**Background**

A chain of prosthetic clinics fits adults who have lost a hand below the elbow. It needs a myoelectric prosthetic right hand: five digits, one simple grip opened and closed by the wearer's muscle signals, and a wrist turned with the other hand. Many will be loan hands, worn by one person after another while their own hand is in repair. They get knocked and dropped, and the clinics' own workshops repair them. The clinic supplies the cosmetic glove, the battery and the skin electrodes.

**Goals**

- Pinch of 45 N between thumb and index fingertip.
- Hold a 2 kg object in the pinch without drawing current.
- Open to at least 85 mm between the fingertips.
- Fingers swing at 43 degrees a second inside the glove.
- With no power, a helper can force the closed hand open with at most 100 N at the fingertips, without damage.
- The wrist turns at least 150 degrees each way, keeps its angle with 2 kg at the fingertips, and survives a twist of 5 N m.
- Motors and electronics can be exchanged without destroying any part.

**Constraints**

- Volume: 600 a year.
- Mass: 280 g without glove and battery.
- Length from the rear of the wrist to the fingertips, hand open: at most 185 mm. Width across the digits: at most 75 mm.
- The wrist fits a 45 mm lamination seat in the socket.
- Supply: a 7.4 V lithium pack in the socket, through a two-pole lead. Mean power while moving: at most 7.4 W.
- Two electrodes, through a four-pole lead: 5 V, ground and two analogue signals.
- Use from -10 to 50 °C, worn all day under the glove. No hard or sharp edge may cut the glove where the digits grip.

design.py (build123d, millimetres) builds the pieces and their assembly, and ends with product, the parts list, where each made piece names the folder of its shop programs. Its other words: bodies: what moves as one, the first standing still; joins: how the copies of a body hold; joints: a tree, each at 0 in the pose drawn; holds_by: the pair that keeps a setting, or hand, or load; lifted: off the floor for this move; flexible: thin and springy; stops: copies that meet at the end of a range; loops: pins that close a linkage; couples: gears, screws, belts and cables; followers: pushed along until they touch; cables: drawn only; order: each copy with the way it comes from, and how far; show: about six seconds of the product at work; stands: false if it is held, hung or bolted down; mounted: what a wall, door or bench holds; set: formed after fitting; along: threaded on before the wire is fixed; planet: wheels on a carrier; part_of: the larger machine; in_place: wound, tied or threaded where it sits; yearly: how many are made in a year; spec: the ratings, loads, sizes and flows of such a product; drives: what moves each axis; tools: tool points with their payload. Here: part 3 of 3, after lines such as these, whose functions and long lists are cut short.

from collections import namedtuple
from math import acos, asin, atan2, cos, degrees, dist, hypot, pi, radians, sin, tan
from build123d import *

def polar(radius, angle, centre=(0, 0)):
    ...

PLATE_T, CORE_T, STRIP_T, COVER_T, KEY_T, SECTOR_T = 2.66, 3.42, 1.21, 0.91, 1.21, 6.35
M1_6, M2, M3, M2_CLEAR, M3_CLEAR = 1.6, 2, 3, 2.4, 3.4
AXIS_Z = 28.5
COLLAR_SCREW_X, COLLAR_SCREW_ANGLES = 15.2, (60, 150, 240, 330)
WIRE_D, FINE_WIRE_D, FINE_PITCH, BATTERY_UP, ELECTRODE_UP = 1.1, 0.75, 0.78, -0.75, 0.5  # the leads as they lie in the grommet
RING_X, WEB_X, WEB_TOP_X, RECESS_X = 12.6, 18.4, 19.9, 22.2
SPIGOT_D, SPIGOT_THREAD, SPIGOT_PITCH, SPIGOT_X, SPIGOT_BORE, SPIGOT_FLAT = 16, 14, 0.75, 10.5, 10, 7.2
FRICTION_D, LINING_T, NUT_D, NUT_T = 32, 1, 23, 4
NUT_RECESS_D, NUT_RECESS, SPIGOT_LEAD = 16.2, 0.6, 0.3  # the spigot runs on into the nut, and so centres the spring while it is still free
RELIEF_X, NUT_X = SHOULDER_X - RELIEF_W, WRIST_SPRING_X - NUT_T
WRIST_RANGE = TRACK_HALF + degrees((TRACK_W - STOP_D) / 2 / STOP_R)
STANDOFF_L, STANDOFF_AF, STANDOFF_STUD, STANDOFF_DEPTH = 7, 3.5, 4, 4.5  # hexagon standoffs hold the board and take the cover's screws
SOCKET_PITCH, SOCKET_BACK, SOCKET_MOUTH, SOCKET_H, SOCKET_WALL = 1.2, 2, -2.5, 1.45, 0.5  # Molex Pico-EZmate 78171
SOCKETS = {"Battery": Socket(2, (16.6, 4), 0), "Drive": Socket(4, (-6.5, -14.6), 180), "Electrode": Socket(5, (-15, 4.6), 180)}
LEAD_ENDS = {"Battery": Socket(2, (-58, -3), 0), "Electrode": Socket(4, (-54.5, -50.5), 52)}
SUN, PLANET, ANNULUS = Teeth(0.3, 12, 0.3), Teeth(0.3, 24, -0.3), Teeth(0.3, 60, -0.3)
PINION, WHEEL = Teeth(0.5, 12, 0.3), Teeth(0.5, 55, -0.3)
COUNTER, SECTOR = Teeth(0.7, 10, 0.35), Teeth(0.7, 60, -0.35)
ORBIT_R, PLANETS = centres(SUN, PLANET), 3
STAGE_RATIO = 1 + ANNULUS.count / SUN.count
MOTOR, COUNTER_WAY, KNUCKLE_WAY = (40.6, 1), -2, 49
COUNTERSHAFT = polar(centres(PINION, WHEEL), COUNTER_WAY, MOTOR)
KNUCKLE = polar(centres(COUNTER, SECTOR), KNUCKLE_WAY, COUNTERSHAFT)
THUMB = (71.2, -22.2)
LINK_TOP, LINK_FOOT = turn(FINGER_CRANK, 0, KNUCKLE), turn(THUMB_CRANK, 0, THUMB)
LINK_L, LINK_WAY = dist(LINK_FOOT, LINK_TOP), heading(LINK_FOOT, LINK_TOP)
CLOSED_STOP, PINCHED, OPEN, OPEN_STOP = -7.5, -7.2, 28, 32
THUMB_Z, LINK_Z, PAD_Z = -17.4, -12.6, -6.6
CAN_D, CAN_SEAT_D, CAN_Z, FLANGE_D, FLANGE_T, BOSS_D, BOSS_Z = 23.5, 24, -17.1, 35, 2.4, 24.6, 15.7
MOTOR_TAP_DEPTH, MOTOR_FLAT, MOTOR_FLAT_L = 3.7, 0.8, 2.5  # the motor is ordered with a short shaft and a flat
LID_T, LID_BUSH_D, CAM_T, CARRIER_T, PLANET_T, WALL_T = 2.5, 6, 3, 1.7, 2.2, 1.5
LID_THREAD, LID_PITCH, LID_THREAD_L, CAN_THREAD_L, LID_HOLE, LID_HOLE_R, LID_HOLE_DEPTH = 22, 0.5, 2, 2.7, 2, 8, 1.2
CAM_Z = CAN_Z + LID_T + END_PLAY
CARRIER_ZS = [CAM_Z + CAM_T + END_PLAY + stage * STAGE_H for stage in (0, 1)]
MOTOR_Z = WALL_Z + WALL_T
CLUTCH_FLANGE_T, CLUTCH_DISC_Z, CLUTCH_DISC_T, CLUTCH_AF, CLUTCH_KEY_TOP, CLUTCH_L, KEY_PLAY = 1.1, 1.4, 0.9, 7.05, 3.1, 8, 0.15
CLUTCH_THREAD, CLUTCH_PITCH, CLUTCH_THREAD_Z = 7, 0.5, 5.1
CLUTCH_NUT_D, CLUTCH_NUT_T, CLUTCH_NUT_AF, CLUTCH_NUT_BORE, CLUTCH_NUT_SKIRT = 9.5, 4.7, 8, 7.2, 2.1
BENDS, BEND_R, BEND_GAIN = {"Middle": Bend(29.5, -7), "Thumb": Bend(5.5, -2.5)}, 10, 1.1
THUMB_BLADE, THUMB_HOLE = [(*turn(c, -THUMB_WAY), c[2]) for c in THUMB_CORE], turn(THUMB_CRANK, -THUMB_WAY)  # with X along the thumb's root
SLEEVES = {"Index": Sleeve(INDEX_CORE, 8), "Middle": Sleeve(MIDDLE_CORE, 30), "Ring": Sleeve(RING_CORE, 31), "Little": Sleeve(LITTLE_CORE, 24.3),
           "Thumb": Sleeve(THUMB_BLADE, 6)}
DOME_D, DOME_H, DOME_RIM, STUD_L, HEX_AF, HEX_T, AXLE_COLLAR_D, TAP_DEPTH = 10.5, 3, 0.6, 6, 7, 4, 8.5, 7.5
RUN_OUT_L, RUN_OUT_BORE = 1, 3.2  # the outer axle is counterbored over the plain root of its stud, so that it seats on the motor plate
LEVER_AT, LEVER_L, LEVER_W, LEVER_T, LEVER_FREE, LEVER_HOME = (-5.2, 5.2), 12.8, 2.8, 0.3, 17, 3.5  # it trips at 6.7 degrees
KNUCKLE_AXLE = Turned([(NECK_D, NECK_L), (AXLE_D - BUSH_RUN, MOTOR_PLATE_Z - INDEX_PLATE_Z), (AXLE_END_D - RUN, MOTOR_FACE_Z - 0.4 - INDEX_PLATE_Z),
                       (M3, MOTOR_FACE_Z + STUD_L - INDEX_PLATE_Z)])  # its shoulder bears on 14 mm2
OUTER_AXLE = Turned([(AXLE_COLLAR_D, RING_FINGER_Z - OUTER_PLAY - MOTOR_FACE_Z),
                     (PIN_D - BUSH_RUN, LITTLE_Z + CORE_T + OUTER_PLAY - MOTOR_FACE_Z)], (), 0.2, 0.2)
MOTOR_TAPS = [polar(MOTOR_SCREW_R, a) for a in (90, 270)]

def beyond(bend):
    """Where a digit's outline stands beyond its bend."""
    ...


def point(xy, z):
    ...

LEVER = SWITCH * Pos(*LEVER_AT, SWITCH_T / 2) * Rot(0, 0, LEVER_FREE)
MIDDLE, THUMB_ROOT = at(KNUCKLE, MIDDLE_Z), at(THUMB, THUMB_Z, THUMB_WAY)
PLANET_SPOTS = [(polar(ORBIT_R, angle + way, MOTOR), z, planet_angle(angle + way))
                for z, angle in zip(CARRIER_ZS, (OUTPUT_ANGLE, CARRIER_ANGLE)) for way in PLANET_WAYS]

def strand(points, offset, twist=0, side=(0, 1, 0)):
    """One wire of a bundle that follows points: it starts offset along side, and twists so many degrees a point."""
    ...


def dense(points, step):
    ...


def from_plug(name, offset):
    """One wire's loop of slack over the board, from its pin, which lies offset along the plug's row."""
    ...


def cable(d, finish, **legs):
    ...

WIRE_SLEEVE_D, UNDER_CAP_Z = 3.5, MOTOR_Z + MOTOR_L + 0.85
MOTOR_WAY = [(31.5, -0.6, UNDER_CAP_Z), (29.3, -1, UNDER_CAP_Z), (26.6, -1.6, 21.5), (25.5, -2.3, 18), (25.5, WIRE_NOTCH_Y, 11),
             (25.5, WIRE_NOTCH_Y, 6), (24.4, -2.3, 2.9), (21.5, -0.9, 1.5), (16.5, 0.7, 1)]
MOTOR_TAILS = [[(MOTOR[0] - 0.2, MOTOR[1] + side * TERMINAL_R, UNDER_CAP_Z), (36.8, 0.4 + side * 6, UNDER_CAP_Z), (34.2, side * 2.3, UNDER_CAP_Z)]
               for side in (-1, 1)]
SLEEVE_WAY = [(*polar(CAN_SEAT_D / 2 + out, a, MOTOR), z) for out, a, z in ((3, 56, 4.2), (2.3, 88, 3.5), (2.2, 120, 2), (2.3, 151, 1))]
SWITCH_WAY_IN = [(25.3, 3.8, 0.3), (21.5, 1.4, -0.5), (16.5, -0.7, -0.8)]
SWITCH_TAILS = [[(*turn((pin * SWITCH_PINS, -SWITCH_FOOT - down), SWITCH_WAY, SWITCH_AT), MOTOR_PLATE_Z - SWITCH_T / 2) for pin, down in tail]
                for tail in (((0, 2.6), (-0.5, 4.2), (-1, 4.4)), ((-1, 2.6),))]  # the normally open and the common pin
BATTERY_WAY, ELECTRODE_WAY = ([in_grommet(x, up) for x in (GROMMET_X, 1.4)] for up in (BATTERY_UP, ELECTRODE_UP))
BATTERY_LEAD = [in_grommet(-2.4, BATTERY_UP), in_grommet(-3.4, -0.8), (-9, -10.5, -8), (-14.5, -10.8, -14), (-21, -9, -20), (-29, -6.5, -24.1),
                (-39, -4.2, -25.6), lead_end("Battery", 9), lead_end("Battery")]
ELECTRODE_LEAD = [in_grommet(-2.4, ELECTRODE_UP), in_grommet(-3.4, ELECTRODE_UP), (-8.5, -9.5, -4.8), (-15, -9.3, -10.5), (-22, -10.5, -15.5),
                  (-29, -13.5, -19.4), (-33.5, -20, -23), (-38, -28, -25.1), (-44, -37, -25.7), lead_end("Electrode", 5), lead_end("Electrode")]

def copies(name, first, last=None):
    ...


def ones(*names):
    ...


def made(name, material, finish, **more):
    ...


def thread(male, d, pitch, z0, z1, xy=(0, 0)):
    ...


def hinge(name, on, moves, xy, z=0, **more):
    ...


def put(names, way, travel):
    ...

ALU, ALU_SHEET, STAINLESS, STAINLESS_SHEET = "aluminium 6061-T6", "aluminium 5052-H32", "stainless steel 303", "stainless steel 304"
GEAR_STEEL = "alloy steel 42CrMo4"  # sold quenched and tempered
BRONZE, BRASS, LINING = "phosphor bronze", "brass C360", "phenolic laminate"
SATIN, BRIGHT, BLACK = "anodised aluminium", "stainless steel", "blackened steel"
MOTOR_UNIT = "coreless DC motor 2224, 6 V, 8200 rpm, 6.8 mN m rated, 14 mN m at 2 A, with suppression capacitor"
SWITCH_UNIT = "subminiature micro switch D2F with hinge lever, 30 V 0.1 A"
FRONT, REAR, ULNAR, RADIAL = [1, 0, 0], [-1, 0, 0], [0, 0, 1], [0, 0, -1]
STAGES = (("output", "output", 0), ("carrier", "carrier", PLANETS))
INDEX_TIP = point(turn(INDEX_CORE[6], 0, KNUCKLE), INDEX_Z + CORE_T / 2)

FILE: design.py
THUMB_TIP = tuple((THUMB_ROOT * beyond(BENDS["Thumb"]) * Pos(*THUMB_BLADE[3][:2], CORE_T / 2)).position)
PINCH, PINCH_WAY = 45, 50
WHEEL_RATIO, SECTOR_RATIO = WHEEL.count / PINION.count, SECTOR.count / COUNTER.count

product = {
    "name": "Myoelectric prosthetic hand",
    "yearly": 600,
    "pieces": {
        **dict([
            *[made(n, ALU, SATIN) for n in ("Collar", "Wrist ring", "Thrust washer", "Index finger", "Middle finger", "Ring finger", "Little finger",
                                            "Thumb", "Motor plate")],
            made("Wrist base", ALU, SATIN, threads=[thread(True, SPIGOT_THREAD, SPIGOT_PITCH, SPIGOT_X, RELIEF_X)]),
            made("Wrist nut", ALU, SATIN, threads=[thread(False, SPIGOT_THREAD, SPIGOT_PITCH, 0, NUT_T - NUT_RECESS)]),
            made("Drive housing", ALU, SATIN, threads=[thread(False, LID_THREAD, LID_PITCH, CAN_Z, CAN_Z + CAN_THREAD_L)]),
            made("Gearbox lid", ALU, SATIN, threads=[thread(True, LID_THREAD, LID_PITCH, 0, LID_THREAD_L)]),
            *[made(n, ALU, "black anodised") for n in ("Knuckle hub", "Switch cam")],
            *[made(n, ALU_SHEET, SATIN) for n in ("Rear cover", "Key washer", "Index plate")],
            *[made(n, LINING, "brown plastic") for n in ("Friction washer", "Wrist bush")],
            *[made(n, "stainless steel 420", BRIGHT) for n in ("Inner strip", "Outer strip")],  # palm edges ground to 0.5, then hardened to a spring temper
            made("Thumb pin", STAINLESS, BRIGHT),
            made("Finger spacer", "nickel silver", "nickel"),
            made("Knuckle axle", GEAR_STEEL, "nickel",
                 threads=[thread(True, M3, 0.5, KNUCKLE_AXLE.outer[2][1] + RUN_OUT_L, KNUCKLE_AXLE.outer[3][1])]),
            made("Outer axle", GEAR_STEEL, "nickel",
                 threads=[thread(False, M3, 0.5, RUN_OUT_L, TAP_DEPTH),
                          thread(False, M3, 0.5, OUTER_AXLE.outer[1][1], OUTER_AXLE.outer[1][1] - TAP_DEPTH)]),
            *[made(n, BRONZE, "bronze") for n in ("Counter bush", "Lid bush", "Knuckle bush", "Planet", "Link sleeve", "Link stud")],
            *[made(n, BRASS, "brass") for n in ("Pinion bush", "Thumb bush")],
            *[made(n, GEAR_STEEL, "steel") for n in ("Ring gear", "Motor sun", "Carrier sun", "Planet carrier", "Lock driver")],
            *[made(n, "bearing steel 100Cr6", "steel") for n in ("Lock ring", "Lock cam")],
            *[made(n, GEAR_STEEL, BLACK) for n in ("Gear wheel", "Clutch disc", "Link")],
            made("Clutch hub", GEAR_STEEL, BLACK, threads=[thread(True, CLUTCH_THREAD, CLUTCH_PITCH, CLUTCH_THREAD_Z, CLUTCH_L)]),
            made("Clutch nut", GEAR_STEEL, BLACK, threads=[thread(False, CLUTCH_THREAD, CLUTCH_PITCH, CLUTCH_NUT_SKIRT, CLUTCH_NUT_T)]),
            *[made(n, "case-hardening steel 16MnCr5", BLACK) for n in ("Output pinion", "Countershaft", "Sector")],
            made("Motor cap", "ABS", "#cdc8aa plastic"),
            *[made(f"{digit} sleeve", "silicone", "clear") for digit in SLEEVES],
            made("Control board", "FR4", "green"),
        ]),
        "Frame screw": {"bought": "ISO7045 M3x6, thread lock", "finish": BRIGHT},
        "Collar screw": {"bought": "truss head cross recess screw JIS B 1111 M3x5, thread lock", "finish": BRIGHT, "material": STAINLESS_SHEET,
                         "threads": [thread(True, M3, 0.5, 0, -5)]},
        "Finger screw": {"bought": "ISO7045 M3x28, thread lock", "finish": BRIGHT},
        "Cover screw": {"bought": "ISO7045 M2x4", "finish": BRIGHT},
        "Switch screw": {"bought": "ISO7045 M1.6x8, thread lock", "finish": BRIGHT},
        "Link screw": {"bought": "ISO10642 M3x12, thread lock", "finish": BRIGHT},
        **{name: {"bought": f"countersunk cross recess screw ISO 7046 M2x{length}, thread lock", "finish": BRIGHT, "material": STAINLESS_SHEET,
                  "threads": [thread(True, M2, 0.4, -1.2, -length)]} for name, length in (("Drive screw", 5), ("Motor screw", 4))},
        "Thumb screw": {"bought": "countersunk slotted screw ISO 2009 M3x8, thread lock", "finish": BRIGHT, "material": STAINLESS_SHEET,
                        "threads": [thread(True, M3, 0.5, -1.7, -8)]},
        "Nut": {"bought": "ISO4032 M3", "finish": BRIGHT},
        "Washer": {"bought": "ISO7089 M3", "finish": BRIGHT},
        "Disc spring": {"bought": "disc spring DIN 2093 C 31.5 x 16.3 x 0.8", "finish": BLACK, "material": "spring steel", "flexible": True},
        "Clutch spring": {"bought": "disc spring DIN 2093 20 x 8.2 x 0.8", "finish": BLACK, "material": "spring steel", "flexible": True},
        "Standoff": {"bought": "hexagon standoff M2x7, male-female, thread lock", "finish": "aluminium", "material": ALU,
                     "threads": [thread(True, M2, 0.4, 0, -STANDOFF_STUD), thread(False, M2, 0.4, STANDOFF_L, STANDOFF_L - STANDOFF_DEPTH)]},
        "Tie cord": {"bought": "waxed polyamide lacing cord 0.8 mm, 150 mm long", "finish": "white plastic", "material": "PA6", "flexible": True},
        "Dowel": {"bought": "ISO2338 2x6"},
        "Stop pin": {"bought": "ISO2338 3x6"},
        "Planet pin": {"bought": "ISO2338 2x4"},
        "Lock roller": {"bought": "bearing roller DIN 5402 3x3", "finish": "steel", "material": "bearing steel 100Cr6"},
        "Lock spring": made("Lock spring", "spring steel", "steel")[1],
        "Long rivet": {"bought": "solid copper rivet with a flat head, 2.5 x 8", "finish": "copper", "material": "copper", "set": True},
        "Short rivet": {"bought": "solid copper rivet with a flat head, 2 x 7", "finish": "copper", "material": "copper", "set": True},
        "Grommet": {"bought": "strain relief grommet for a 7 mm hole, moulded on the leads", "finish": "#c4c4c0 rubber", "material": "rubber"},
        "Motor stator": {"bought": MOTOR_UNIT, "finish": "nickel", "grams": 38,
                         "threads": [thread(False, M2, 0.4, 0, MOTOR_TAP_DEPTH, p) for p in MOTOR_TAPS]},
        "Motor rotor": {"bought": MOTOR_UNIT, "finish": "copper", "grams": 8},
        "Limit switch": {"bought": SWITCH_UNIT, "finish": "black plastic", "grams": 0.5},
        "Switch lever": {"bought": SWITCH_UNIT, "finish": BRIGHT, "grams": 0.1},
        **{f"{name} {half}": {"bought": f"Pico-EZmate {ways}-way {half}, 2.5 A", "finish": colour, "grams": 0.1}
           for name, (ways, _, _) in SOCKETS.items() for half, colour in (("socket", "ivory plastic"), ("plug", "black plastic"))},
        **{f"{name} lead plug": {"bought": f"JST PH {end.ways}-way plug, 2 A", "finish": "white plastic", "grams": 0.2}
           for name, end in LEAD_ENDS.items()},
    },
    "bodies": {
        "collar": ["Collar-1"],
        "palm": [*ones("Wrist base", "Wrist bush", "Key washer", "Disc spring", "Wrist nut", "Stop pin", "Index plate", "Motor plate", "Pinion bush",
                       "Limit switch", "Drive housing", "Motor stator", "Motor cap", "Ring gear", "Lock ring", "Gearbox lid", "Lid bush",
                       "Knuckle axle", "Outer axle", "Thrust washer", "Thumb pin", "Thumb screw"),
                 *copies("Frame screw", 1, 5), *copies("Counter bush", 1, 2), *copies("Switch screw", 1, 2), *copies("Drive screw", 1, 4),
                 *copies("Motor screw", 1, 2), *copies("Dowel", 1, 3)],
        "fingers": [*ones("Knuckle bush", "Index finger", "Knuckle hub", "Sector", "Middle finger", "Switch cam", "Inner strip", "Ring finger",
                          "Outer strip", "Finger spacer", "Little finger", "Link sleeve", "Finger screw", "Washer", "Nut"),
                    *ones("Index sleeve", "Middle sleeve", "Ring sleeve", "Little sleeve"), *copies("Long rivet", 1, 2),
                    *copies("Short rivet", 1, 2), "Dowel-4"],
        "link": ["Link-1"],
        "thumb": [*ones("Thumb", "Thumb bush", "Link stud", "Link screw", "Thumb sleeve"), "Washer-2", "Nut-2"],
        "countershaft": ones("Countershaft", "Gear wheel", "Clutch hub", "Clutch disc", "Clutch spring", "Clutch nut"),
        "output": [*ones("Output pinion", "Lock cam", "Lock driver"), *copies("Planet pin", 1, 3), *copies("Lock roller", 1, 6),
                   *copies("Lock spring", 1, 3)],
        "carrier": [*ones("Planet carrier", "Carrier sun"), *copies("Planet pin", 4, 6)],
        "rotor": ones("Motor rotor", "Motor sun"),
        **{f"planet {k}": copies("Planet", k) for k in range(1, 7)},
        "lever": ["Switch lever-1"],
    },
    "joins": [  # the wrist nut, the clutch nut, the lid and the outer axle also get thread lock, which has no join of its own
        *[[a, b, "press"] for a, b in (
            ones("Stop pin", "Wrist base"), ones("Counter bush", "Index plate"), ("Counter bush-2", "Motor plate-1"),
            *[ones(n, "Index plate") for n in ("Pinion bush", "Knuckle axle", "Thumb pin")],
            *[(pin, "Wrist base-1") for pin in copies("Dowel", 1, 3)], ("Dowel-4", "Middle finger-1"),
            *[ones(n, "Drive housing") for n in ("Ring gear", "Lock ring")], ones("Lid bush", "Gearbox lid"),
            *[(pin, "Lock driver-1") for pin in copies("Planet pin", 1, 3)], *[(pin, "Planet carrier-1") for pin in copies("Planet pin", 4, 6)],
            *[ones("Knuckle bush", n) for n in ("Index finger", "Knuckle hub", "Sector", "Middle finger", "Switch cam")], ones("Thumb bush", "Thumb"),
            *[ones("Finger spacer", n) for n in ("Ring finger", "Little finger")],
            # The sleeves are stretched on and hook behind the digits' bends, and the plugs click in
            *[ones(f"{digit} sleeve", "Thumb" if digit == "Thumb" else f"{digit} finger") for digit in SLEEVES],
            *[ones(f"{name} plug", f"{name} socket") for name in SOCKETS])],
        *[[f"{name} socket-1", "Control board-1", "solder"] for name in SOCKETS],
        *[[rivet, "Outer strip-1", "stake"] for rivet in copies("Long rivet", 1, 2) + copies("Short rivet", 1, 2)],
        ["Tie cord-1", "Control board-1", "tie"],
        ["Motor cap-1", "Motor stator-1", "glue"],  # silicone, which peels off for service
        ["Motor sun-1", "Motor rotor-1", "glue"],  # the shaft's flat drives the sun, which sits on its shoulder and comes out with the motor
    ],
    "joints": [
        {"name": "wrist", "type": "hinge", "on": "collar", "moves": "palm", "at": (WEB_X, 0, AXIS_Z), "axis": FRONT,
         "range": [-WRIST_RANGE, WRIST_RANGE],
         "holds_by": ones("Wrist bush", "Wrist ring"),  # the friction washer on the ring's other side holds a little more
         "lifted": True},
        hinge("knuckle", "palm", "fingers", KNUCKLE, range=[CLOSED_STOP, OPEN_STOP]),
        hinge("link", "fingers", "link", LINK_TOP, LINK_Z + PLATE_T / 2),
        hinge("thumb", "palm", "thumb", THUMB, THUMB_Z),
        hinge("countershaft", "palm", "countershaft", COUNTERSHAFT),
        hinge("output", "palm", "output", MOTOR, CAM_Z),
        hinge("carrier", "palm", "carrier", MOTOR, CARRIER_ZS[1]),
        hinge("rotor", "palm", "rotor", MOTOR, MOTOR_Z),
        *[hinge(f"planet {k + 1}", STAGES[k // PLANETS][0], f"planet {k + 1}", p, z + CARRIER_T + PLANET_T / 2)
          for k, (p, z, _) in enumerate(PLANET_SPOTS)],
        {"name": "lever", "type": "hinge", "on": "palm", "moves": "lever", "at": tuple(LEVER.position), "axis": ULNAR,
         "range": [LEVER_HOME - LEVER_FREE, 0]},
    ],
    "stops": [*[{"joint": "wrist", "at": side * WRIST_RANGE, "between": ones("Stop pin", "Wrist ring")} for side in (-1, 1)],
              {"joint": "knuckle", "at": CLOSED_STOP, "between": ones("Link", "Thumb bush")},
              {"joint": "knuckle", "at": OPEN_STOP, "between": ones("Knuckle hub", "Link")}],
    "loops": [{"between": ["link", "thumb"], "at": point(LINK_FOOT, LINK_Z + PLATE_T / 2), "axis": ULNAR}],
    "couples": [
        {"follows": "countershaft", "drive": "knuckle", "ratio": -SECTOR_RATIO, "between": ones("Countershaft", "Sector")},
        {"follows": "output", "drive": "countershaft", "ratio": -WHEEL_RATIO, "between": ones("Output pinion", "Gear wheel")},
        *[{"follows": f"planet {k + 1}", "drive": STAGES[k // PLANETS][0], "ratio": -ANNULUS.count / PLANET.count,
           "between": [f"Planet-{k + 1}", "Ring gear-1"], "planet": True} for k in range(6)],
        {"follows": "carrier", "drive": "output", "ratio": STAGE_RATIO, "between": ["Carrier sun-1", "Planet-1"], "planet": True},
        {"follows": "rotor", "drive": "carrier", "ratio": STAGE_RATIO, "between": ["Motor sun-1", "Planet-4"], "planet": True},
    ],
    "followers": [{"joint": "lever", "between": ones("Switch lever", "Switch cam"), "toward": 1}],
    # The brake is the roller lock, which holds the fingers until the clutch slips at 12.6 N m and lets the motor drive both ways
    "drives": [{"joint": "knuckle", "by": ones("Motor stator", "Motor rotor"), "rated": 4.4, "peak": 8.8, "speed": 43, "brake": True}],
    "tools": [{"on": "Index sleeve-1", "at": INDEX_TIP, "payload_kg": 2}],
    # Rails: 7.4 V, 2 A peak, from the socket's battery by the twisted lead, through a 2.5 A fuse; 5 V, 20 mA, from the board's regulator.
    # Motor: MOSFET bridge pulsed to a mean of 6 V and held to 2 A in the winding, by the orange and the brown wire; a stall ends the closing stroke.
    # For the first 0.1 s of opening the winding may take 2.5 A, to free the lock; the battery gives under 2 A for that.
    # Limit switch: controller input, by the sleeved pair; it is normally open, so with a broken wire the hand still opens, and stalls on its stop.
    # Two skin electrodes: 5 V and two analogue inputs, by the flat lead. The lock needs no current; the socket's main switch cuts all.
    "cables": [
        *[cable(WIRE_D, finish, palm=MOTOR_TAILS[k] + strand(MOTOR_WAY, (k - 0.5) * SOCKET_PITCH),
                collar=from_plug("Drive", (-0.5 - k) * SOCKET_PITCH)[::-1]) for k, finish in enumerate(("orange plastic", "#3a2a20 plastic"))],
        *[cable(WIRE_D, "grey plastic", palm=SWITCH_TAILS[k] + strand(SLEEVE_WAY + SWITCH_WAY_IN, (k - 0.5) * SOCKET_PITCH),
                collar=from_plug("Drive", (1.5 - k) * SOCKET_PITCH)[::-1]) for k in range(2)],
        cable(WIRE_SLEEVE_D, "light grey plastic", palm=SLEEVE_WAY),  # the sleeve over the switch's pair
        *[cable(WIRE_D, "grey plastic",
                collar=from_plug("Battery", offset) + strand(BATTERY_WAY, offset) + strand(dense(BATTERY_LEAD, 3.3), offset, 72))
          for offset in (-SOCKET_PITCH / 2, SOCKET_PITCH / 2)],
        # The electrode plug's first way stays empty and keys it
        *[cable(FINE_WIRE_D, "grey plastic",
                collar=[from_plug("Electrode", (k - 1) * SOCKET_PITCH)[0], *from_plug("Electrode", (k - 1.5) * FINE_PITCH)[2:],
                        *strand(ELECTRODE_WAY + ELECTRODE_LEAD, (1.5 - k) * FINE_PITCH)]) for k in range(4)],
    ],
    "order": [  # the spur gears, the clutch, the bushes and the wrist's linings are greased as they go in, the planets and the lock oiled
        {"group": "drive", "steps": [
            {"put": ["Drive housing-1"]},
            {"group": "motor", "steps": [{"put": ones("Motor stator", "Motor rotor")}, put("Motor sun-1", RADIAL, 6)]},
            put("@motor", ULNAR, 26), put(copies("Motor screw", 1, 2), RADIAL, 20), put("Ring gear-1", RADIAL, 15), put("Lock ring-1", RADIAL, 8),
            {"group": "first stage", "steps": [{"put": ["Planet carrier-1"]}, put("Carrier sun-1", RADIAL, 4),
                                               put(copies("Planet pin", 4, 6), ULNAR, 5), put(copies("Planet", 4, 6), ULNAR, 5)]},
            put("@first stage", RADIAL, 15),
            {"group": "second stage", "steps": [{"put": ["Lock driver-1"]}, put(copies("Planet pin", 1, 3), ULNAR, 5),
                                                put(copies("Planet", 1, 3), ULNAR, 5)]},
            put("@second stage", RADIAL, 12), put("Lock cam-1", RADIAL, 8),
            put(copies("Lock roller", 1, 6), RADIAL, 8), put(copies("Lock spring", 1, 3), RADIAL, 8),
            {"group": "lid", "steps": [{"put": ["Gearbox lid-1"]}, put("Lid bush-1", ULNAR, 4)]}, put("@lid", RADIAL, 4),
            put("Output pinion-1", RADIAL, 8)]},
        {"group": "digits", "steps": [
            {"put": ["Knuckle hub-1"]}, put("Knuckle bush-1", RADIAL, 25), put("Index finger-1", RADIAL, 5), put("Sector-1", ULNAR, 12),
            {"group": "middle finger", "steps": [{"put": ["Middle finger-1"]}, put("Dowel-4", ULNAR, 5)]},
            put("@middle finger", ULNAR, 10), put("Switch cam-1", ULNAR, 6),
            put("Link-1", [*polar(1, LINK_WAY + 180), 0], 20), put("Link sleeve-1", RADIAL, 25),
            {"group": "thumb", "steps": [{"put": ["Thumb-1"]}, put("Thumb bush-1", ULNAR, 8), put("Link screw-1", RADIAL, 14),
                                         put("Link stud-1", ULNAR, 10)]},
            put("@thumb", RADIAL, 15), put("Washer-2", ULNAR, 5), put("Nut-2", ULNAR, 5)]},
        {"group": "outer fingers", "steps": [
            {"put": ["Ring finger-1"]}, put("Inner strip-1", RADIAL, 5), put("Outer strip-1", ULNAR, 5), put(copies("Long rivet", 1, 2), RADIAL, 7),
            put("Finger spacer-1", ULNAR, 5), put("Little finger-1", ULNAR, 5), put(copies("Short rivet", 1, 2), ULNAR, 8)]},
        # The harness is soldered to the switch and the motor on the bench, and laid into the open notches of the cap and the plate
        {"group": "motor plate", "steps": [
            {"put": ["Motor plate-1"]}, put("Counter bush-2", RADIAL, 5), put(ones("Limit switch", "Switch lever"), RADIAL, 5),
            put(copies("Switch screw", 1, 2), RADIAL, 10), put("@drive", ULNAR, 40), put(copies("Drive screw", 1, 4), ULNAR, 14),
            put("Motor cap-1", ULNAR, 10)]},
        {"group": "index plate", "steps": [{"put": ["Index plate-1"]}, put(ones("Counter bush", "Pinion bush"), ULNAR, 5),
                                           put(ones("Knuckle axle", "Thumb pin"), RADIAL, 42), put("Thrust washer-1", ULNAR, 40)]},
        {"group": "clutch", "steps": [{"put": ["Clutch hub-1"]},
                                      *[put(f"{n}-1", ULNAR, 8) for n in ("Gear wheel", "Clutch disc", "Clutch spring", "Clutch nut")]]},
        {"group": "countershaft", "steps": [{"put": ["Countershaft-1"]}, put("@clutch", RADIAL, 12)]},
        {"group": "electronics", "steps": [{"put": ["Control board-1"]}, put([f"{name} socket-1" for name in SOCKETS], REAR, 4)]},
        {"group": "cover", "steps": [{"put": ["Rear cover-1"]}, put("Grommet-1", REAR, 5)]},
        {"put": ["Wrist base-1"]}, put(copies("Dowel", 1, 2), ULNAR, 6), put("Dowel-3", RADIAL, 6),
        *[put(f"{n}-1", REAR, 14) for n in ("Stop pin", "Friction washer", "Wrist ring", "Wrist bush", "Key washer", "Disc spring", "Wrist nut")],
        put("@motor plate", ULNAR, 50), put(copies("Frame screw", 1, 2), ULNAR, 8),  # the drive plug is dropped through the wrist's spigot
        put("@digits", RADIAL, 35), put("@countershaft", RADIAL, 36),
        put("@index plate", RADIAL, 42), put(copies("Frame screw", 3, 4), RADIAL, 8),
        put("Thumb screw-1", ULNAR, 10), put("Outer axle-1", ULNAR, 8),
        put("@outer fingers", ULNAR, 20), put("Frame screw-5", ULNAR, 8),
        put("Washer-1", [0, -1, 0], 12), put("Nut-1", [0, -1, 0], 12), put("Finger screw-1", RADIAL, 32),
        put("Collar-1", REAR, 12),
        *[put(f"Collar screw-{k + 1}", [0, *polar(1, a)], 8) for k, a in enumerate(COLLAR_SCREW_ANGLES)],
        # The board goes in over the drive plug, with the cord already hanging doubled in its two holes; all three plugs are then pressed home
        # from the open rear, and the cord is tied over the wires
        put("@electronics", REAR, 12), put(copies("Standoff", 1, 4), REAR, 14), put([f"{name} plug-1" for name in SOCKETS], REAR, 10),
        {"put": ["Tie cord-1"], "in_place": "tied"}, put("@cover", REAR, 6), put(copies("Cover screw", 1, 4), REAR, 6),
        put([f"{name} lead plug-1" for name in LEAD_ENDS], ULNAR, 10),  # they come crimped on the leads, with the grommet
        *[{"put": [f"{digit} sleeve-1"], "along": "Thumb-1" if digit == "Thumb" else f"{digit} finger-1"} for digit in SLEEVES],
    ],
    "show": [{"move": {"knuckle": OPEN}, "seconds": 1.2}, {"move": {"knuckle": PINCHED}, "seconds": 1.2}, {"move": {"wrist": -90}, "seconds": 1},
             {"move": {"knuckle": OPEN}, "seconds": 1.2}, {"move": {"wrist": 0, "knuckle": 0}, "seconds": 1.4}],
    "stands": False, "mounted": ["Collar-1"], "part_of": "below-elbow prosthesis",
    "spec": {"grams": 280, "volts": 7.4, "watts": 7.4, "use": "held", "celsius": [-10, 50],
             "loads": [{"on": "Index finger-1", "newtons": PINCH, "way": [*polar(1, PINCH_WAY), 0], "at": INDEX_TIP},
                       {"on": "Thumb-1", "newtons": PINCH, "way": [*polar(-1, PINCH_WAY), 0], "at": THUMB_TIP},
                       {"joint": "wrist", "newton_metres": 5}]},
}
